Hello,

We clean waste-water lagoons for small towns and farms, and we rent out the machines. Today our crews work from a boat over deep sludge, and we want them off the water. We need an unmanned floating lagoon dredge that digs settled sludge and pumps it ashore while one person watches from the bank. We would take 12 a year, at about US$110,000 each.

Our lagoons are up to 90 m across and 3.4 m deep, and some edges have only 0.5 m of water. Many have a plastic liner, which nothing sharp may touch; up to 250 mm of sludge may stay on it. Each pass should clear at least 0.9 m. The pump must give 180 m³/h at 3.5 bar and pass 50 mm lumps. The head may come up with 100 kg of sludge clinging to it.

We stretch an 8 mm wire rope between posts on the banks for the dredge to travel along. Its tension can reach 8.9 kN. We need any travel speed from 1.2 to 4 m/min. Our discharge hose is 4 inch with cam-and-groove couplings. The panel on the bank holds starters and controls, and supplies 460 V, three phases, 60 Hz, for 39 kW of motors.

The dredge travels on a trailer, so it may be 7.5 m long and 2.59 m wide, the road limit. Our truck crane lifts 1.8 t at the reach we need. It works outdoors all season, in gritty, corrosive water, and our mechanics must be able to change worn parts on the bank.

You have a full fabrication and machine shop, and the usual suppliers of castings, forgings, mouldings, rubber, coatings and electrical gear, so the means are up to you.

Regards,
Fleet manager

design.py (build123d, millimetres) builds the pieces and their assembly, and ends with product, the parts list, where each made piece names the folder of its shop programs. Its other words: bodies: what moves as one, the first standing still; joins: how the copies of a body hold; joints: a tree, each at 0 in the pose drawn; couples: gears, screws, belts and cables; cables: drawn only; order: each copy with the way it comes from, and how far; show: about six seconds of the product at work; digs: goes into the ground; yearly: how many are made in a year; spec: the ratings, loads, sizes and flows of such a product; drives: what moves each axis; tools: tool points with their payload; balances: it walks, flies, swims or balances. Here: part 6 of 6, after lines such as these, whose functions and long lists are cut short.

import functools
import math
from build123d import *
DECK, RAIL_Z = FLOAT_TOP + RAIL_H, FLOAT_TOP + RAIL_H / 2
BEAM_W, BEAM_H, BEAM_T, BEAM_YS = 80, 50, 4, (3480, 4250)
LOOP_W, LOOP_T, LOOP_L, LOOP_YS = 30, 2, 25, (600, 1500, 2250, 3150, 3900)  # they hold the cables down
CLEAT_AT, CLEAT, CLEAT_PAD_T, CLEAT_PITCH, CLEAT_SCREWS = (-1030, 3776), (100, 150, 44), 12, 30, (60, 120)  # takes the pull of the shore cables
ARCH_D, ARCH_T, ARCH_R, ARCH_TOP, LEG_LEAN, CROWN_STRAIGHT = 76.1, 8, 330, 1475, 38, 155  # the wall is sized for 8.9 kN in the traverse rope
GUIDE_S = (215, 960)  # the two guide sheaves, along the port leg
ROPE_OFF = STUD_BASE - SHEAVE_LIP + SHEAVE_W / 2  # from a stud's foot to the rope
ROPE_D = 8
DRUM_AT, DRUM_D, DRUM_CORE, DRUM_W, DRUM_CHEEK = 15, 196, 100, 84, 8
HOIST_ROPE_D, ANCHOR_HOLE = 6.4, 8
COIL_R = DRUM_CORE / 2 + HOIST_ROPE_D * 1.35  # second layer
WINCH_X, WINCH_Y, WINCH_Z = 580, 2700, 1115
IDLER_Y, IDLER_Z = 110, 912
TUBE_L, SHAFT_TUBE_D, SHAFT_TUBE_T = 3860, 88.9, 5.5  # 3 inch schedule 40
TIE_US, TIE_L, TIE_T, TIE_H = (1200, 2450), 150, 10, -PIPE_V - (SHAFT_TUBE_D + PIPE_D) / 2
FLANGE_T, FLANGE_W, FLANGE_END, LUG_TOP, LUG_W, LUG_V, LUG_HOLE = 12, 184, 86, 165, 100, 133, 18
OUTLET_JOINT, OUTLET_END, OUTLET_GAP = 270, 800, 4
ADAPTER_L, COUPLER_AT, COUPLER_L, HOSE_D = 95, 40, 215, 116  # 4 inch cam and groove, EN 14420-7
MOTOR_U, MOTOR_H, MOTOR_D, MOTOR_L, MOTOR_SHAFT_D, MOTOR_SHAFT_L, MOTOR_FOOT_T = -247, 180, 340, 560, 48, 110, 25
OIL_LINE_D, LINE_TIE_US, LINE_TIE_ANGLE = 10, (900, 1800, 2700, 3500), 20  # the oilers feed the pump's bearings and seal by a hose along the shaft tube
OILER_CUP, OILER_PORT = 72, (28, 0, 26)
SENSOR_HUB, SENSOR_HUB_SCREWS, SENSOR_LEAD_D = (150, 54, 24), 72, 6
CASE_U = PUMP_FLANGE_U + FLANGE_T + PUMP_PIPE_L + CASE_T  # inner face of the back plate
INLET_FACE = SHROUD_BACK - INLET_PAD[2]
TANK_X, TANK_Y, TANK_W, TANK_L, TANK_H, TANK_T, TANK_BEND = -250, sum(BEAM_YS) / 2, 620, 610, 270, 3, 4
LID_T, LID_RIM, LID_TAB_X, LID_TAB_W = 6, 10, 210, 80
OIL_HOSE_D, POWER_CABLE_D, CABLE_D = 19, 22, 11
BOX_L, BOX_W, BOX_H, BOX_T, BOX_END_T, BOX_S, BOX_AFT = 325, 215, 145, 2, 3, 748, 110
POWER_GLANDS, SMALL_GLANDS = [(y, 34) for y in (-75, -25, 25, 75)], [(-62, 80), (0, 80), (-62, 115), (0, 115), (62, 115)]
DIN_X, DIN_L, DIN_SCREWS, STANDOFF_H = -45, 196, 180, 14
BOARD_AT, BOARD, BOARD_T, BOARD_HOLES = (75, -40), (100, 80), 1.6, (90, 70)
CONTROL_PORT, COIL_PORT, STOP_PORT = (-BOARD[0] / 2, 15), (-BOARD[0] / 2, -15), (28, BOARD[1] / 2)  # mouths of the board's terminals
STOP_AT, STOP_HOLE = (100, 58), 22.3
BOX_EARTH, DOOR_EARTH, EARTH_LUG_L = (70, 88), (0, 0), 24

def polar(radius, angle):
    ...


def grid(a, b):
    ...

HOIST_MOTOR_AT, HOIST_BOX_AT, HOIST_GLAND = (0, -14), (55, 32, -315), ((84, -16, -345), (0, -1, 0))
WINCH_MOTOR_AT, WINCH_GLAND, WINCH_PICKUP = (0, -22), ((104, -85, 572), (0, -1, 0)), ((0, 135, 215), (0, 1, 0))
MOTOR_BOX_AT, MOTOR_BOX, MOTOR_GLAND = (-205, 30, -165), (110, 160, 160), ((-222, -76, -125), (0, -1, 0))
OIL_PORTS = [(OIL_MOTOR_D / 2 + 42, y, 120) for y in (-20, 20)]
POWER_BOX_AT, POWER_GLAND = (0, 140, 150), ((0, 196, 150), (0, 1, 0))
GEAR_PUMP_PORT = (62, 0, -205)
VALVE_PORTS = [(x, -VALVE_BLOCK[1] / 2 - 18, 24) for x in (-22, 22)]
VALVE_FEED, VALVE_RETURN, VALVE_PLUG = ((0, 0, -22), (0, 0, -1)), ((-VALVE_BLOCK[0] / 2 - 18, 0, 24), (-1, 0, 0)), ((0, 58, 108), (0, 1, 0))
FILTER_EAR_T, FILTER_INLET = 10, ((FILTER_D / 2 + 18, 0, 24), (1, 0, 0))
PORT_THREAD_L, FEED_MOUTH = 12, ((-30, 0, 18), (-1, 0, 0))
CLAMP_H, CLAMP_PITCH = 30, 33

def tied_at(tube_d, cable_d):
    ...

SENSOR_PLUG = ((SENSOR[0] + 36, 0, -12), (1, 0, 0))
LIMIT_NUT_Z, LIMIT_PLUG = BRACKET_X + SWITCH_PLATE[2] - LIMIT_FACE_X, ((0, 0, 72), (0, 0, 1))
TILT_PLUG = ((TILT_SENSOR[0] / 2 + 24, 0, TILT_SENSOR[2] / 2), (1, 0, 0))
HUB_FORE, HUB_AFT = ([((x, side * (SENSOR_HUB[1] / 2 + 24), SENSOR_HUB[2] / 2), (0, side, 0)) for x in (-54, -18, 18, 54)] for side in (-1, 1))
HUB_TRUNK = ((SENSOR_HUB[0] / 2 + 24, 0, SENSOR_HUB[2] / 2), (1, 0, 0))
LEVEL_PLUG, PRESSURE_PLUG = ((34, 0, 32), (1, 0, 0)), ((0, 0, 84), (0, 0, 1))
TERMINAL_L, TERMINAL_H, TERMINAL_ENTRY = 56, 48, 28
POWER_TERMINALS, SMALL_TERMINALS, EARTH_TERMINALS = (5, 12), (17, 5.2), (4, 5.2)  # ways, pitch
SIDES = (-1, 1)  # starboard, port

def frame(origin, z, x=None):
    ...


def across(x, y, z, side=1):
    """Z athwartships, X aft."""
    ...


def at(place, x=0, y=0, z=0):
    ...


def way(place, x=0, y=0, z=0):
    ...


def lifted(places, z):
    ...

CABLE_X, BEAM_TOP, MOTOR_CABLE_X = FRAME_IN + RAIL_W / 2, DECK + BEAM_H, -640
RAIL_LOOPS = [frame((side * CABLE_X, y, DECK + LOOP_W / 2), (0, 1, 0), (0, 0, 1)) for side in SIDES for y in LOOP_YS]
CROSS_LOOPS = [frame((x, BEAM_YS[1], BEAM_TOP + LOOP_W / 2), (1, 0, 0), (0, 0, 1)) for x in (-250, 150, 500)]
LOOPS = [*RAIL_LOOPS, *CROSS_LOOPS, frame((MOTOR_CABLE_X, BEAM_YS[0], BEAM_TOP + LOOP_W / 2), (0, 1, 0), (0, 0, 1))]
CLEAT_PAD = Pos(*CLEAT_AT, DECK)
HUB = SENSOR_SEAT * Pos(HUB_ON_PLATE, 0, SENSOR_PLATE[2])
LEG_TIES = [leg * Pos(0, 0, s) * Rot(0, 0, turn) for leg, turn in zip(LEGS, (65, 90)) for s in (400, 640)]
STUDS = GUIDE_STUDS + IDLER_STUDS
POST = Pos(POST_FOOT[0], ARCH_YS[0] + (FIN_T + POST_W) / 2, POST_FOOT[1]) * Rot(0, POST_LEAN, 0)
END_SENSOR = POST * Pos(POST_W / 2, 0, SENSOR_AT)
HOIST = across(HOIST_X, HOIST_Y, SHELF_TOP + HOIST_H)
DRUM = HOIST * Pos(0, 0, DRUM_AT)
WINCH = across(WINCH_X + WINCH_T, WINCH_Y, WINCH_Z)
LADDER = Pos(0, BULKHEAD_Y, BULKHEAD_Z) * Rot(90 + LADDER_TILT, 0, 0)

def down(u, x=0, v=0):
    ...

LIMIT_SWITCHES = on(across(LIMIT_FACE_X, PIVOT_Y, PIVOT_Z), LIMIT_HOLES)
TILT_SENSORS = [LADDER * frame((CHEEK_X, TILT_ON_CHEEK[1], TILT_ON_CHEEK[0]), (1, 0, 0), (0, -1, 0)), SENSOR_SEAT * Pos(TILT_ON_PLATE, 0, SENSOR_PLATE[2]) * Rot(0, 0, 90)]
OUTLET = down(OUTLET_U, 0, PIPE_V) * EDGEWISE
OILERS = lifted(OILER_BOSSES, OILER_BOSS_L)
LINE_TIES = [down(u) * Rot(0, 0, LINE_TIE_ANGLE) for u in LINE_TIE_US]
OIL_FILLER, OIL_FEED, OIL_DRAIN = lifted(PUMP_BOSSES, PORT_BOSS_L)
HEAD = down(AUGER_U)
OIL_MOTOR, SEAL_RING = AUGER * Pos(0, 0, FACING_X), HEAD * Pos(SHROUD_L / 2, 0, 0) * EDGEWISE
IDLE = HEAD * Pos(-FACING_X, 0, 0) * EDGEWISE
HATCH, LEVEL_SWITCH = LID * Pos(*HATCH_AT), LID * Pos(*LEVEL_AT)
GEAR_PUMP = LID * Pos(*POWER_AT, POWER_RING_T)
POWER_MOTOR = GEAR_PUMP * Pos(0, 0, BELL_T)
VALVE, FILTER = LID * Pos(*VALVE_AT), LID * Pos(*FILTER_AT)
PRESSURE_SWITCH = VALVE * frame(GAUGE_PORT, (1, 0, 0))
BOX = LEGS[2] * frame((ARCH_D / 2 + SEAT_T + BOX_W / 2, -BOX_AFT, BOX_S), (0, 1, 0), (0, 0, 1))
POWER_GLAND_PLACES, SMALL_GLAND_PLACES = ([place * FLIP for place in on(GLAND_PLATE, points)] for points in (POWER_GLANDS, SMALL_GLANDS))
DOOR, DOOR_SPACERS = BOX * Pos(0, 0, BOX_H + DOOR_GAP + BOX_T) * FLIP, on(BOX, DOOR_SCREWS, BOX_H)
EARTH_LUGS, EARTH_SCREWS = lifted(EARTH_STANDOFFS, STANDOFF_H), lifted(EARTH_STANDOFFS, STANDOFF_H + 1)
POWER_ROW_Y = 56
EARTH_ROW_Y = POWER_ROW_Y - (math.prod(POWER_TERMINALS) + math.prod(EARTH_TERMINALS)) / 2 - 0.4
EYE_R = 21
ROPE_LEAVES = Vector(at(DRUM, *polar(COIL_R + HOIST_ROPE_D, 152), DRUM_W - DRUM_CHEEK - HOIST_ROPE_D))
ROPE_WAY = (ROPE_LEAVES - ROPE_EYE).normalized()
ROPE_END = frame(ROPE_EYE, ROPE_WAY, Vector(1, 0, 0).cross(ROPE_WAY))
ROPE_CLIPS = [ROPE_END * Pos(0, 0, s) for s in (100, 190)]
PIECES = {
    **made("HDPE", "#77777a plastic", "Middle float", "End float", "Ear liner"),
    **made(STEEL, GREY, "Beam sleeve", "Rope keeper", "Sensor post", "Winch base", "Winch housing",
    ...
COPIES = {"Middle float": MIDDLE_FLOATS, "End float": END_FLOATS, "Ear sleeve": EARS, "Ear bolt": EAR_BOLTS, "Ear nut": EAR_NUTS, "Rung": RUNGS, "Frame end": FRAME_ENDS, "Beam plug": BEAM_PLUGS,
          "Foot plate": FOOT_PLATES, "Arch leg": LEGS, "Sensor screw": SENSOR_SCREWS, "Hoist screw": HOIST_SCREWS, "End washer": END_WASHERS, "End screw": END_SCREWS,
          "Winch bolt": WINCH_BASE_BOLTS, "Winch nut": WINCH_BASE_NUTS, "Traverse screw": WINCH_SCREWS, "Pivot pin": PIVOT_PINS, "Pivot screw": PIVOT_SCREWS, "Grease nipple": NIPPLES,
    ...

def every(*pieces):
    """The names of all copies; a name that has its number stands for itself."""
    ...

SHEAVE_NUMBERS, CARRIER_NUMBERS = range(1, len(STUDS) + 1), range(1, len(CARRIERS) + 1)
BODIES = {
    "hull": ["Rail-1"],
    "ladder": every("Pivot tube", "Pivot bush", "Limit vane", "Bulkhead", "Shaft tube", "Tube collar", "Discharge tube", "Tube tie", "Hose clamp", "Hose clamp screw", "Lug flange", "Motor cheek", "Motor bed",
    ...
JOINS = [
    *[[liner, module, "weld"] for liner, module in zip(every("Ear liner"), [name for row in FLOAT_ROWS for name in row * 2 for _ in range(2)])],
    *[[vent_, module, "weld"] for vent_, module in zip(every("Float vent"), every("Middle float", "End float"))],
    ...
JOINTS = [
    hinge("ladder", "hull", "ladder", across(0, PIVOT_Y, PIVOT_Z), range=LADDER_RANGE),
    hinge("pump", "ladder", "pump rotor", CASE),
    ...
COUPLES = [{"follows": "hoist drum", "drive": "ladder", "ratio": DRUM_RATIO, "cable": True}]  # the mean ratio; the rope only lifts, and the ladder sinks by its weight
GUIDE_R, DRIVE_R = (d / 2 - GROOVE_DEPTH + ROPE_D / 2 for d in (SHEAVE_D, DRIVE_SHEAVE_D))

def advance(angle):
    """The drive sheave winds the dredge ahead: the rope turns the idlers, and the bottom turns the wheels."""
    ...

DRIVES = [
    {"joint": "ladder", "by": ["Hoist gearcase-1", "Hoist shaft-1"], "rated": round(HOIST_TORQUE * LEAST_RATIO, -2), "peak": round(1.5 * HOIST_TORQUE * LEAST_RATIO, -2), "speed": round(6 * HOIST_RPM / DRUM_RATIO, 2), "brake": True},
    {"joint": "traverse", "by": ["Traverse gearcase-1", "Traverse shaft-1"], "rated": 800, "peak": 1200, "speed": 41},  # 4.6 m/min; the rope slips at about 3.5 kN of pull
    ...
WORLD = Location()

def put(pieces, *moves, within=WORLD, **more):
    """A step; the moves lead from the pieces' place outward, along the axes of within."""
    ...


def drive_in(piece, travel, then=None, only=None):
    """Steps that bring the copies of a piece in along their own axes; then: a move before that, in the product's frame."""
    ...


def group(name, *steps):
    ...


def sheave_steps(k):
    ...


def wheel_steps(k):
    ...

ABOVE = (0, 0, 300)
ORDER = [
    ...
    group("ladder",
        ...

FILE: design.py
          put("Top bearing housing, Top bearing ring", (0, 0, -800), within=LADDER), *drive_in("Top bearing screw", 800), *drive_in("Collar screw", 60),
          group("pilot", put("Pilot ring"), put("Foot seal", (0, 0, 60), within=LADDER), put("Foot bearing inner ring, Foot bearing outer ring", (0, 0, 60), within=LADDER), put("Foot circlip", (0, 0, 30), within=LADDER)),
          put("@pilot", (0, 0, 200), within=LADDER), put("Foot jaw hub", (0, 0, 100), within=LADDER), *drive_in("Shaft pin", 100, only=[1]), put("Foot spider", (0, 0, 60), within=LADDER),
          put("Shaft jaw hub", (0, 0, -700), within=LADDER), *drive_in("Shaft pin", 300, only=[0]), put("Jaw spider", (0, 0, -700), within=LADDER),
          group("pump motor", put("Pump motor, Pump motor shaft"), put("Motor jaw hub", (0, 0, 100), within=LADDER)),
          put("@pump motor", (0, 0, -600), within=LADDER), *drive_in("Motor screw", 200),
          *[step for side, half in zip(SIDES, ((0, 1), (2, 3))) for step in drive_in("Motor nut", 24, (side * 200, 0, 0), half)],
          put("Coupling guard", (0, 400, 0), within=LADDER), *drive_in("Guard screw", 100),
          *[put(f"Oiler base-{k}, Oiler glass-{k}", (0, 100, 0), within=LADDER) for k in (1, 2)],
          *drive_in("Hose clamp", 80), *drive_in("Hose clamp screw", 80), *drive_in("Tilt sensor", 80, only=[0]), *drive_in("Tilt sensor screw", 80, only=(0, 1)),
          group("pump",
                put("Casing back"), put("Bearing pipe", (0, 0, -100), within=LADDER), *drive_in("Port boss", 40, only=range(3)),
                put("Pump pipe", (0, 0, -100), within=LADDER), put("Pump flange", (0, 0, -100), within=LADDER),
                put("Cutwater", (0, 0, 100), within=LADDER), put("Casing scroll", (0, 0, 100), within=LADDER), put("Casing ring", (0, 0, 100), within=LADDER),
                group("cartridge",
                      put("Bearing cartridge"), put("Seal plate", (0, 0, 40), within=LADDER),
                      group("pump shaft", put("Pump shaft"), put("Pump bearing inner ring-1, Pump bearing outer ring-1", (0, 0, 150), within=LADDER),
                            put("Pump bearing inner ring-2, Pump bearing outer ring-2", (0, 0, -150), within=LADDER)),
                      put("@pump shaft", (0, 0, -330), within=LADDER), put("Bearing spacer", (0, 0, -130), within=LADDER), put("Pump circlip", (0, 0, -130), within=LADDER),
                      put("Pump key", (60, 0, 0), within=LADDER), put("Pump jaw hub", (0, 0, -80), within=LADDER), put("Jaw hub screw", (40, 0, 0), within=LADDER),
                      put("Seal seat, Seal head", (0, 0, 120), within=LADDER), put("Seal collar", (0, 0, 60), within=LADDER), put("Impeller shim", (0, 0, 60), within=LADDER)),
                put("Cartridge gasket", (0, 0, 120), within=LADDER), put("@cartridge", (0, 0, 500), within=LADDER), *drive_in("Cartridge screw", 120),
                group("impeller", put("Impeller disc"), put("Impeller hub", (0, 0, 80), within=LADDER), put("Impeller vane", (0, 0, 80), within=LADDER), put("Back vane", (0, 0, -40), within=LADDER)),
                put("@impeller", (0, 0, 120), within=LADDER), put("Cover gasket", (0, 0, 50), within=LADDER),
                group("cover", put("Suction cover"), put("Cover flange", (0, 0, 50), within=LADDER), put("Suction neck", (0, 0, 50), within=LADDER), put("Inlet flange", (0, 0, 50), within=LADDER)),
                put("@cover", (0, 0, 50), within=LADDER), *drive_in("Cover screw", 220),
                *drive_in("Oil plug", 30, (200, 0, 0), (0, 1)), put("Feed elbow", (0, 60, 0), within=LADDER)),
          put("Flange gasket", (0, 0, 350), within=LADDER), put("@pump", (0, 0, 350), within=LADDER),
          *[step for piece in ("Pump bolt", "Pump nut") for side, half in zip(SIDES, (range(4), range(4, 8))) for step in drive_in(piece, 50, (side * 200, 0, 0), half)]),
    put("@ladder", (0, -4400, 0)),
    *drive_in("Pivot pin", 100), *drive_in("Pivot screw", 60), *drive_in("Grease nipple", 40, only=(0, 1)), *drive_in("Limit switch", 80),
    put("Hoist gearcase, Hoist motor, Hoist shaft", ABOVE), *drive_in("Hoist screw", 300),
    group("drum", put("Hoist drum"), put("Drum cheek-1", (-30, 0, 0)), put("Drum cheek-2", (30, 0, 0))),
    put("@drum", (90, 0, 0), (0, -300, 0)), *drive_in("End washer", 40, only=[0]), *drive_in("End screw", 45, only=[0]), put("Hoist rope", in_place="wound"),
    put("Shackle", (0, 120, 0), within=LADDER), put("Shackle pin", (0, 0, 80), within=LADDER), put("Rope clip", in_place="threaded"),
    group("outlet", put("Outlet pipe"), put("Pipe socket", (100, 0, 0)), put("Cam adapter", (-100, 0, 0))), put("@outlet", (-900, 0, 0)), put("Cam coupler", (-300, 0, 0)),
    group("shroud", put("Shroud"), put("Inlet pad", (0, 0, -100), within=HEAD), put("Drive side", (100, 0, 0)), put("Idle side", (-100, 0, 0)), *drive_in("Arm socket", 100)),
    put("@shroud", (0, 0, 100), within=HEAD), *drive_in("Inlet screw", 320),
    group("auger",
          put("Auger tube"), put("Drive hub", (100, 0, 0)), put("Idle hub", (-100, 0, 0)),
          *[put(name, (150, 0, 0), within=place) for piece in ("Right flight", "Left flight", "Tooth holder", "Tooth") for name, place in zip(every(piece), COPIES[piece])],
          *drive_in("Tooth screw", 30)),
    group("seal ring", put("Seal ring"), put("Drive seal", (0, 0, 30), within=SEAL_RING), *drive_in("Grease nipple", 30, only=[3])),
    put("@seal ring", (-20, 0, 0), (0, 0, 300), within=HEAD), put("@auger", (0, 0, 300), within=HEAD),
    put("Auger motor, Auger motor shaft", (350, 0, 0)), *drive_in("Auger motor screw", 250),
    group("idle bearing",
          put("Idle housing"),
          group("stub", put("Stub shaft"), put("Idle bearing inner ring, Idle bearing outer ring", (0, 0, 60), within=IDLE), put("Stub circlip", (0, 0, 40), within=IDLE)),
          put("@stub", (0, 0, 200), within=IDLE), put("Idle circlip", (0, 0, 40), within=IDLE), put("Sealing cap", (0, 0, 30), within=IDLE),
          put("Auger seal-2", (0, 0, -130), within=IDLE), put("Auger seal-1", (0, 0, -130), within=IDLE), *drive_in("Grease nipple", 30, only=[2])),
    put("@idle bearing", (-350, 0, 0)), *drive_in("Idle screw", 250), put("Auger pin", (0, 120, 0), (0, 0, 250), within=HEAD),
    group("cage", put("Cage hoop"), put("Cage bar-1", (0, -50, 0), within=HEAD), put("Cage bar-2", (0, 50, 0), within=HEAD), put("Cage rod", (0, 0, -80), within=HEAD)),
    put("@cage", (0, 0, 200), within=HEAD), put("Cage nut", (0, 0, 350), within=HEAD), *drive_in("Cage bolt", 60),
    *wheel_steps(1), *wheel_steps(2), *drive_in("Axle washer", 60), *drive_in("Axle nut", 60),
    *drive_in("Arm bolt", 120), *drive_in("Arm nut", 120, (0, 0, -300), (1, 3)), *drive_in("Arm nut", 120, ABOVE, (0, 2)),
    *[step for k in SHEAVE_NUMBERS for step in sheave_steps(k)], *drive_in("Sheave washer", 60), *drive_in("Sheave nut", 60),
    put("End sensor", (100, 0, 0), within=POST), *drive_in("Sensor screw", 100),
    put("Sensor hub, Tilt sensor-2, Cable cleat", ABOVE), *drive_in("Sensor hub screw", 60), *drive_in("Tilt sensor screw", 60, only=(2, 3)), *drive_in("Cleat screw", 80),
    group("box",
          put("Box shell"), put("Box end, Gland plate", (0, 0, 200), within=BOX), put("Door lug", (0, 0, 50), within=BOX),
          *drive_in("Box nut", 30, way(BOX, z=150)), put("Terminal rail standoff, Board standoff, Earth standoff-1", (0, 0, -30), within=BOX),
          *drive_in("Earth lug", 170, only=[0]), *drive_in("Earth screw", 170, only=[0]),
          *drive_in("Power gland", 40), *drive_in("Small gland", 40), *drive_in("Power gland nut", 30, way(BOX, z=150)), *drive_in("Small gland nut", 30, way(BOX, z=150)),
          put("Terminal rail", (0, 0, 170), within=BOX), *drive_in("Terminal rail screw", 170), put("Power terminals, Earth terminals, Small terminals", (0, 0, 170), within=BOX),
          put("Relay board", (0, 0, 170), within=BOX), *drive_in("Board screw", 170),
          put("Stop button", (0, 0, -40), within=BOX), put("Stop contacts", (0, 0, 170), within=BOX)),
    put("@box", (0, 100, 0), within=BOX), *drive_in("Box screw", 50),
    group("door", put("Box door"), put("Earth standoff-2", (0, 0, -30), within=DOOR), *drive_in("Earth lug", 30, only=[1]), *drive_in("Earth screw", 30, only=[1]),
          put("Door seal", (0, 0, 30), within=DOOR), put("Door spacer", (0, 0, 30), within=DOOR)),
    put("@door", (0, 0, 100), within=BOX), *drive_in("Door screw", 50),
    *drive_in("Grommet", 40), put("Cable tie, Oil line tie", in_place="tied"),
]

# ---------------------------------------------------------------- ropes, hoses and cables


def via(place, point=(0, 0, 0), heading=None, body="hull"):
    """A point that a cable passes, in the coordinates of place; without a heading the cable runs smoothly through it."""
    return body, Vector(at(place, *point)), heading and Vector(way(place, *heading)).normalized()


def past(*points):
    """Points on the hull, as (x, y, z) or ((x, y, z), heading)."""
    return [via(WORLD, *(p if len(p) == 2 else [p])) for p in points]


def down_ladder(*points):
    return [via(LADDER, *(p if len(p) == 2 else [p]), body="ladder") for p in points]


def into(place, mouth, out, body="hull"):
    return via(place, mouth, [-v for v in out], body)


def cable(d, finish, *points):
    def heading(k):
        return sum(((b[1] - a[1]).normalized() for a, b in zip(points[max(k - 1, 0):k + 1], points[max(k, 1):k + 2])), Vector()).normalized()

    return {"d": d, "finish": finish, "through": [[body, [round(v, 1) for v in point], [round(v, 3) for v in given or heading(k)]] for k, (body, point, given) in enumerate(points)]}


def wrap(place, radius, start, end, body="hull"):
    """Round a sheave from one angle to another."""
    steps, sense = math.ceil(abs(end - start) / 45), math.copysign(1, end - start)
    angles = [start + (end - start) * k / steps for k in range(steps + 1)]
    return [via(place, (*polar(radius, a), 0), (*polar(sense, a + 90), 0), body) for a in angles]


def looped(places, sense, beside=0):
    """Through a row of loops, along their Z or against it."""
    return [via(place, (CABLE_D / 2 + 1.5 + LOOP_T - LOOP_W / 2, beside, 0), (0, 0, sense)) for place in places[::sense]]


def out_of_box(gland):
    return [via(gland, (0, 0, -20), (0, 0, 1)), via(gland, (0, 0, 45), (0, 0, 1))]


def in_box(d, finish, *points):
    return cable(d, finish, *[via(BOX, *(p if len(p) == 2 else [p])) for p in points])


FORE, AFT, TO_PORT, TO_STARBOARD, UPWARD, DOWNWARD = (0, -1, 0), (0, 1, 0), (1, 0, 0), (-1, 0, 0), (0, 0, 1), (0, 0, -1)
WIRE_ROPE, SHEATH, PALE_SHEATH = "zinc steel", "black rubber", "#d8d5c8 plastic"

# the traverse rope comes from the bank ahead, dips to the winch and goes on to the bank astern
GROOVES = lifted(STUDS, ROPE_OFF)
CROSSING = 90 + math.degrees(math.asin(2 * GUIDE_R / (GUIDE_S[1] - GUIDE_S[0])))
BITE = math.degrees(math.atan2(WINCH_Z - IDLER_Z, IDLER_Y) - math.acos((GUIDE_R + DRIVE_R) / math.hypot(WINCH_Z - IDLER_Z, IDLER_Y)))
FRONT_IDLER, DRIVER, REAR_IDLER = (across(WINCH_X - ROPE_OFF, WINCH_Y + y, z) for y, z in ((-IDLER_Y, IDLER_Z), (0, WINCH_Z), (IDLER_Y, IDLER_Z)))
TRAVERSE_ROPE = cable(ROPE_D, WIRE_ROPE, via(GROOVES[1], (GUIDE_R, 1800, 0)),
                      *wrap(GROOVES[1], GUIDE_R, 0, -CROSSING), *wrap(GROOVES[0], GUIDE_R, 180 - CROSSING, 180), via(GROOVES[0], (-GUIDE_R, -110, -2)), via(FRONT_IDLER, (-110, -GUIDE_R, 3)),
                      *wrap(FRONT_IDLER, GUIDE_R, -90, BITE), *wrap(DRIVER, DRIVE_R, 180 + BITE, -BITE), *wrap(REAR_IDLER, GUIDE_R, 180 - BITE, 270),
                      via(REAR_IDLER, (110, -GUIDE_R, 3)), via(GROOVES[2], (-GUIDE_R, 110, -2)), *wrap(GROOVES[2], GUIDE_R, 180, 180 + CROSSING), *wrap(GROOVES[3], GUIDE_R, CROSSING, 0),
                      via(GROOVES[3], (GUIDE_R, -500, 0)))

EYE = ROPE_END * frame((0, 0, EYE_R), (1, 0, 0), (0, 1, 0))
HOIST_LINE = cable(HOIST_ROPE_D, WIRE_ROPE, via(DRUM, (*polar(COIL_R + HOIST_ROPE_D, 110), DRUM_W - DRUM_CHEEK - HOIST_ROPE_D), (*polar(1, 200), 0), "drum"), via(WORLD, ROPE_LEAVES, tuple(-ROPE_WAY)),
                   *[via(clip, (0, HOIST_ROPE_D / 2, z), DOWNWARD, "ladder") for clip, z in zip(ROPE_CLIPS[::-1], (9, -9))], *wrap(EYE, EYE_R, 0, -180, "ladder"),
                   *[via(clip, (0, -HOIST_ROPE_D / 2, z), UPWARD, "ladder") for clip, z in zip(ROPE_CLIPS, (-9, 30))])

SLURRY_HOSE = cable(HOSE_D, SHEATH, via(OUTLET, (0, 0, OUTLET_END + COUPLER_AT + COUPLER_L), UPWARD, "ladder"),
                    *past(((-1345, 3460, 650), (-0.5, -0.04, -0.87)), ((-1460, 3445, 435), (-0.5, -0.04, -0.87)), ((-1780, 3420, 245), TO_STARBOARD)))


def auger_hose(k):
    """From the valve round the end of the tank lid, under the beam, along the pivot's axis, and down between the ladder's tubes."""
    side = SIDES[k]
    step, v = 11 * side, side * CLAMP_PITCH / 2 - (SHAFT_TUBE_D + TIE_H) / 2
    return cable(OIL_HOSE_D, SHEATH, via(VALVE, VALVE_PORTS[k], FORE),
                 *past(((-135 + step, 3590 - step, DECK + 18), TO_STARBOARD), ((-535, 3590 - step, DECK + 18), TO_STARBOARD), ((-620 + step, 3505, 650), (0, -1, -0.6)),
                       ((-615 + step, 3400, 625), FORE), ((-510, 3295 + step, 620), TO_PORT)),
                 *down_ladder(((-300, -385 + step, 105), (1, 0.35, 0.1)), (-165, -265 + step, 175), (-70, v - 22, 330), ((-20, v, 600), UPWARD),
                              *[((-20, v, u), UPWARD) for u in (*TIE_US, TIE_US[1] + 200)], (20, v, 3200), ((135, v + 20, TUBE_L), (0.25, 0.05, 1)), ((345, v + 70, CASE_U - 30), (0.8, 0.15, 1))),
                 into(OIL_MOTOR, OIL_PORTS[k], TO_PORT, "ladder"))


OIL_HOSES = [auger_hose(0), auger_hose(1), cable(OIL_HOSE_D, SHEATH, via(VALVE, *VALVE_RETURN), into(FILTER, *FILTER_INLET)),
             cable(OIL_HOSE_D, SHEATH, via(GEAR_PUMP, GEAR_PUMP_PORT, TO_PORT), *past(((-110, 3860, 500), (0.6, -1, 0.15))), into(VALVE, *VALVE_FEED))]

# the oilers stand higher than the water, so that the oil behind the pump's seal nearly balances the lagoon outside
# only the aft one's vent is open: the forward one lies lower when the ladder is down, and its vent is screwed shut after filling
OIL_LINES = [cable(OIL_LINE_D, SHEATH, via(OILERS[0], OILER_PORT, (1, 0, 0), "ladder"), via(OILERS[1], (-OILER_PORT[0], *OILER_PORT[1:]), (1, 0, 0), "ladder")),
             cable(OIL_LINE_D, SHEATH, via(OILERS[1], OILER_PORT, (1, 0, 0), "ladder"), *down_ladder((38, 52, 700)), *[via(tie_, (tied_at(SHAFT_TUBE_D, OIL_LINE_D), 0, 0), UPWARD, "ladder") for tie_ in LINE_TIES],
                   *down_ladder(((FLANGE_W / 2 + 12, 20, TUBE_L + FLANGE_T), UPWARD), (45, 68, 4090)), into(OIL_FEED, *FEED_MOUTH, "ladder"))]

SHORE_AUXILIARY, SHORE_CONTROL, TO_MOTOR, SHORE_PUMP = POWER_GLAND_PLACES
TO_TRAVERSE, TO_HUB, TO_VALVE, TO_POWER_UNIT, TO_HOIST = SMALL_GLAND_PLACES


def shore_cable(gland, k):
    """Down from the box, along the starboard frame, through the cleat and into the water beside the hose; k counts from the middle one, aft."""
    step, level = k * CLEAT_PITCH, CLEAT_PAD_T + CLEAT[2] / 2
    return cable(POWER_CABLE_D, SHEATH, *out_of_box(gland), *past(((-765 - 1.3 * step, 4590 + step / 2, 885 + 1.2 * step), (-0.3, -0.7, -1)), ((-850 - step, BEAM_YS[1], BEAM_TOP + 14), (0, -1, -0.1)), ((-850 - step, 3905, DECK + level), FORE)),
                 *[via(CLEAT_PAD, (side * CLEAT[0] / 2, step, level), TO_STARBOARD) for side in (1, -1)],
                 *past(((-1290, 3700 + step, 500), (-0.55, -0.3, -0.8)), ((-1490, 3600 + step, 270), (-1, -0.35, -0.4)), ((-1770, 3540 + step, 230), TO_STARBOARD)))


def up_leg(ties, sense):
    return [via(tie, (tied_at(ARCH_D, CABLE_D), 0, 0), (0, 0, sense)) for tie in ties[::sense]]


def over_beam(beside):
    """Along the rear cross beam and over the head of a tank bolt."""
    first, *others = looped(CROSS_LOOPS, 1, beside)
    return [first, *past(((TANK_X + LID_TAB_X, BEAM_YS[1] - beside, BEAM_TOP + 16), TO_PORT)), *others]


STARBOARD_LOOPS, PORT_LOOPS = RAIL_LOOPS[:len(LOOP_YS)], RAIL_LOOPS[len(LOOP_YS):]
FEEDERS = [
    shore_cable(SHORE_PUMP, 1), shore_cable(SHORE_CONTROL, 0), shore_cable(SHORE_AUXILIARY, -1),
    cable(POWER_CABLE_D, SHEATH, *out_of_box(TO_MOTOR), *past(((-690, 4560, 975), (0, -1, -0.8)), ((-675, 4410, 835), (0, -1, -0.8)), ((MOTOR_CABLE_X - 30, BEAM_YS[1], BEAM_TOP + 12), FORE)),
          *[via(LOOPS[-1], (0, 0, z), DOWNWARD) for z in (LOOP_L / 2, -LOOP_L / 2)],
          *past(((-535, 3368, 742), TO_PORT)), *down_ladder(((-325, -325, -36), TO_PORT), ((-245, -250, -38), AFT), ((-232, -163, -122), DOWNWARD), ((-226, -163, -285), DOWNWARD)),
          into(down(MOTOR_U), *MOTOR_GLAND, "ladder")),
    cable(CABLE_D, SHEATH, *out_of_box(TO_POWER_UNIT), *past(((-590, 4530, 1015), (0.3, -1, -0.7)), (-440, 4350, 920)), into(POWER_MOTOR, *POWER_GLAND)),
    cable(CABLE_D, SHEATH, *out_of_box(TO_VALVE), *past(((-510, 4540, 950), (0.4, -1, -1)), ((-200, BEAM_YS[1], 770), (0.6, -1, -0.15)), (-80, 4000, 765)), into(VALVE, *VALVE_PLUG)),
    cable(CABLE_D, SHEATH, *out_of_box(TO_HOIST), *past(((-725, 4510, 950), (-0.1, -0.7, -1)), ((-CABLE_X, BEAM_YS[1], BEAM_TOP + 7), FORE)), *looped(STARBOARD_LOOPS[-1:], -1),
          *past(((-CABLE_X, BEAM_YS[0], BEAM_TOP + 7), FORE)), *looped(STARBOARD_LOOPS[:-1], -1),
          *past(((-765, 380, 710), (-0.2, -1, 0.25)), ((-775, 85, 795), (0.1, -1, 0.7)), ((-685, 8, 840), (0.7, -0.1, 0.7))), *up_leg(LEG_TIES[:2], 1),
          *past(((-300, -5, 1340), (0.3, -0.2, 1)), ((-350, -30, 1450), (-0.7, -0.1, 0.7))), into(HOIST, *HOIST_GLAND)),
    cable(CABLE_D, SHEATH, *out_of_box(TO_TRAVERSE), *past(((-560, 4560, 910), (0.1, -0.8, -1)), ((-440, 4300, 750), (1, -0.8, -0.15))), *over_beam(6),
          *past(((CABLE_X - 30, 4150, 734), (0.3, -1, -0.1))), *looped(PORT_LOOPS[-1:], -1, -6), *past(((CABLE_X + 10, BEAM_YS[0], BEAM_TOP + 7), (0.15, -1, 0))),
          *past(((900, 3130, 700), (0.8, -1, 0)), ((1130, 2870, 810), (0.3, -0.5, 1))), into(WINCH, *WINCH_GLAND)),
    cable(CABLE_D, PALE_SHEATH, *out_of_box(TO_HUB), *past(((-600, 4570, 950), (0.1, -1, -1)), ((-450, 4320, 750), (1, -0.8, -0.15))), *over_beam(-6),
          *past(((CABLE_X - 15, 4158, 734), (0.3, -1, -0.1))), *looped(PORT_LOOPS[-1:], -1, 6), *past(((CABLE_X - 35, 3590, BEAM_TOP + 12), (-0.15, -1, 0.1))), into(HUB, *HUB_TRUNK)),
]


def lead(port, *points, d=SENSOR_LEAD_D, finish=SHEATH):
    return cable(d, finish, via(HUB, *port), *points)

SENSOR_LEADS = [
    lead(HUB_FORE[0], *past(((400, 3375, 760), TO_STARBOARD)), *down_ladder(((280, -330, -42), TO_STARBOARD), ((215, -290, -42), (-1, 1, 0))), into(TILT_SENSORS[0], *TILT_PLUG, "ladder")),
    lead(HUB_FORE[1], *past(((497, 3365, 680), DOWNWARD)), into(LIMIT_SWITCHES[0], *LIMIT_PLUG)),
    lead(HUB_FORE[2], *past(((480, 3150, 790), (-0.2, -1, 0.4)), ((440, 2850, 1080), (0, -0.4, 1)), ((610, 2710, 1335), (1, -0.1, 0.1))), into(WINCH, *WINCH_PICKUP), finish=PALE_SHEATH),
    lead(HUB_FORE[3], *past(((690, 3290, 705), (1, -1, -0.2))), *looped(PORT_LOOPS[3:4], -1), *past(((880, 2930, 694), (0.3, -1, 0)), ((880, 2470, 694), (-0.3, -1, 0))),
         *looped(PORT_LOOPS[:3], -1), *past(((690, 400, 710), (-0.4, -1, 0.3)), ((610, 140, 850), (-0.3, -0.6, 0.75))), *up_leg(LEG_TIES[2:], 1),
         *past(((385, 150, 1380), (0.05, 0.1, 1)), ((365, 90, 1640), (-0.05, -0.15, 1))), into(END_SENSOR, *SENSOR_PLUG), d=CABLE_D, finish=PALE_SHEATH),
    lead(HUB_AFT[0], *past(((415, 3575, BEAM_TOP + 20), TO_STARBOARD)), into(TILT_SENSORS[1], *TILT_PLUG)),
    lead(HUB_AFT[1], *past(((420, 3605, BEAM_TOP + 8), TO_STARBOARD)), into(LEVEL_SWITCH, *LEVEL_PLUG)),
    lead(HUB_AFT[2], *past(((420, 3660, BEAM_TOP), (-1, 0.3, -0.1))), into(PRESSURE_SWITCH, *PRESSURE_PLUG)),
    lead(HUB_AFT[3], *past(((569, 3580, 700), DOWNWARD), ((520, 3490, 610), (-0.8, -1, -0.3))), into(LIMIT_SWITCHES[1], *LIMIT_PLUG)),
]

# inside the box; the cores of the light cables run in sleeved bundles
GLAND_END, LOWER_ROW, UPPER_ROW, ENTRY = -BOX_L / 2 + 20, DIN_X - TERMINAL_L / 2, DIN_X + TERMINAL_L / 2, STANDOFF_H + TERMINAL_ENTRY
UP_BOX, DOWN_BOX = (1, 0, 0), (-1, 0, 0)


def to_lower_row(d, finish, start, y):
    return in_box(d, finish, ((GLAND_END, *start), UP_BOX), ((LOWER_ROW, y, ENTRY), UP_BOX))


def to_upper_row(d, finish, start, y, over):
    return in_box(d, finish, ((GLAND_END, *start), UP_BOX), ((UPPER_ROW, y, over), UP_BOX), ((UPPER_ROW + (over - ENTRY) / 2, y, (over + ENTRY) / 2), DOWNWARD), ((UPPER_ROW, y, ENTRY), DOWN_BOX))


def on_board(port, x=0):
    return BOARD_AT[0] + port[0] + x, BOARD_AT[1] + port[1], STANDOFF_H + BOARD_T + 4


CORES = [(POWER_ROW_Y + (k - 2) * POWER_TERMINALS[1], colour, spot) for k, (colour, spot) in enumerate(zip(("brown plastic", "black plastic", "grey plastic", "green plastic"), grid(7, 7)))]
EARTH_Y, EARTH_MOUTH = POWER_ROW_Y + 2 * POWER_TERMINALS[1], ((EARTH_LUG_L, 0, 3.5), (1, 0, 0))
BOX_WIRES = [
    cable(6, "green plastic", via(BOX, (UPPER_ROW, EARTH_Y, ENTRY), UP_BOX), into(EARTH_LUGS[0], *EARTH_MOUTH)),
    cable(6, "green plastic", *[via(BOX, *p) for p in (((LOWER_ROW, EARTH_Y, ENTRY), DOWN_BOX), ((LOWER_ROW - 40, EARTH_Y + 3, 82), UPWARD), ((LOWER_ROW - 30, 45, 126), (0.3, -1, 0.2)))], into(EARTH_LUGS[1], *EARTH_MOUTH)),
    *[to_lower_row(6.5, colour, (POWER_GLANDS[3][0] + a, POWER_GLANDS[3][1] + b), y) for y, colour, (a, b) in CORES],
    *[to_upper_row(6.5, colour, (POWER_GLANDS[2][0] + a, POWER_GLANDS[2][1] + b), y, 90) for y, colour, (a, b) in CORES],
    to_lower_row(3, "white plastic", POWER_GLANDS[3], 1), to_upper_row(3, "white plastic", POWER_GLANDS[2], 1, 76),  # the pump motor's thermal protector
    to_lower_row(9, "black plastic", POWER_GLANDS[0], -64), to_lower_row(9, "blue plastic", POWER_GLANDS[1], -20),
    to_upper_row(6, "black plastic", SMALL_GLANDS[0], -78, 86), to_upper_row(6, "black plastic", SMALL_GLANDS[3], -62, 100), to_upper_row(6, "black plastic", SMALL_GLANDS[4], -46, 114),
    to_upper_row(6, "blue plastic", SMALL_GLANDS[1], -28, 76),
    *[to_lower_row(3, "green plastic", (y + 7, z), EARTH_ROW_Y + k * EARTH_TERMINALS[1]) for k, (y, z) in zip((-1.5, -0.5), POWER_GLANDS)],
    *[to_upper_row(3, "green plastic", (y + 4, z), EARTH_ROW_Y + k * EARTH_TERMINALS[1], 82 + 4 * k) for k, (y, z) in zip((-1.5, -0.5, 0.5, 1.5), (SMALL_GLANDS[0], *SMALL_GLANDS[2:]))],
    in_box(5, "blue plastic", ((UPPER_ROW, -12, ENTRY), UP_BOX), (on_board(CONTROL_PORT), UP_BOX)),
    in_box(4, "blue plastic", ((GLAND_END, *SMALL_GLANDS[2]), UP_BOX), ((UPPER_ROW - 25, -70, 108), (1, 0, -0.3)), ((0, -60, 48), DOWNWARD), (on_board(COIL_PORT), UP_BOX)),
    in_box(2.5, "red plastic", (on_board(STOP_PORT, -2.5), AFT), ((STOP_AT[0] - 5, STOP_AT[1] - 19, 39), AFT)),
    in_box(2.5, "red plastic", (on_board(STOP_PORT, 2.5), AFT), ((STOP_AT[0] + 22, STOP_AT[1] + 19, 39), AFT), ((STOP_AT[0] + 8, STOP_AT[1] + 33, 39), DOWN_BOX), ((STOP_AT[0] - 5, STOP_AT[1] + 19, 39), FORE)),
]
CABLES = [TRAVERSE_ROPE, HOIST_LINE, SLURRY_HOSE, *OIL_HOSES, *OIL_LINES, *FEEDERS, *SENSOR_LEADS, *BOX_WIRES]

product = {
    "name": "Unmanned floating lagoon dredge",
    "yearly": 12,
    "pieces": PIECES,
    "bodies": BODIES,
    "joins": JOINS,
    "joints": JOINTS,
    "couples": COUPLES,
    "drives": DRIVES,
    "tools": [{"on": "Shroud-1", "at": at(HEAD), "payload_kg": 100}],  # sludge that the head lifts out of the water, an estimate
    # Supply: three shore cables, up to 90 m long, from the panel on the bank, which is left out. It holds isolator, earth-fault relay, breakers, starters and the PLC. The cleat takes their pull.
    #   460 V 3~ 60 Hz, 52 A: soft starter ashore -> shore pump cable 4G16 + 2 x 1.5 -> power terminals -> pump motor cable 4G16 + 2 x 1.5.
    #   460 V 3~ 60 Hz, 16 A: contactors ashore -> shore auxiliary cable 12G2.5 -> small terminals -> power unit cable 7G1.5 (13 A), traverse cable 10G1
    #       (1.6 A, and two cores that set the variator) and hoist cable 7G1 (1.3 A; the brake's rectifier is in the motor's box, so it shuts with the power off).
    #   24 V DC, 3 A: supply ashore -> shore control cable 19G1.5, two cores each for +24 V and 0 V -> small terminals -> relay board (fuse 3.15 A) -> valve cable (two coils, 1.2 A each),
    #       and -> trunk cable 12 x 0.5 -> sensor hub (0.2 A) -> a lead to each of its eight sensors, which report to the PLC:
    #       limit switches 1 and 2 stop the hoist at the lower and the upper end of the ladder's range; tilt sensor 1, on the ladder, gives the depth;
    #       tilt sensor 2, on the hull, stops the hoist at 4 degrees of trim, before a caught head pulls the bow under; the hoist's power monitor ashore stops it on a slack rope;
    #       the pressure switch reverses a jammed auger, and stops it after 5 s; the level switch stops the power unit on low or hot oil;
    #       the speed pickup gives the traverse's speed, and the end sensor turns it back at the bank.
    #   Stop loop: stop button -> relay board -> control cable -> stop relay ashore, which drops the main contactor; it also cuts the valve coils on the board.
    #   Thermal protectors: two cores of each motor's cable; the pump's go ashore in its own cable, and the other three, in series, in the control cable. They drop the contactors.
    #   Earth: a core of each power cable goes to the earth terminals, and from there a wire each to the studs of box and door; motors and box screws bond the frame.
    "cables": CABLES,
    "order": ORDER,
    "show": [
        {"move": {"oil pump": 720, "pump": 1080, "auger": 180}, "seconds": 1, "steady": True},
        {"move": {"ladder": 32, "oil pump": 2160, "pump": 3240, "auger": 540}, "seconds": 2, "steady": True},
        {"move": {**advance(360), "oil pump": 3600, "pump": 5400, "auger": 900}, "seconds": 2, "steady": True},
        {"move": {"ladder": 0, "auger": 1080}, "seconds": 1.5},
    ],
    "balances": True,
    "digs": every("Tooth", "Right flight", "Left flight", "Auger tube", "Shroud"),
    "spec": {"grams": 1587000, "size": [6400, 2440, 1830], "volts": 460, "watts": 39000,
             "flows": [{"of": "water", "bar": 3.5, "in": at(HEAD, z=INLET_FACE - FLANGE_T), "out": at(OUTLET, z=OUTLET_END + COUPLER_AT + COUPLER_L - 10), "bore": 50}],  # sludge with lumps to 50
             "loads": [{"on": "Drive sheave-1", "newtons": 16000, "way": [0, 0, -1], "at": at(DRIVER)},  # 8.9 kN in each strand of the traverse rope
                       {"joint": "auger", "newton_metres": 622}, {"joint": "pump", "newton_metres": 163}]},
}
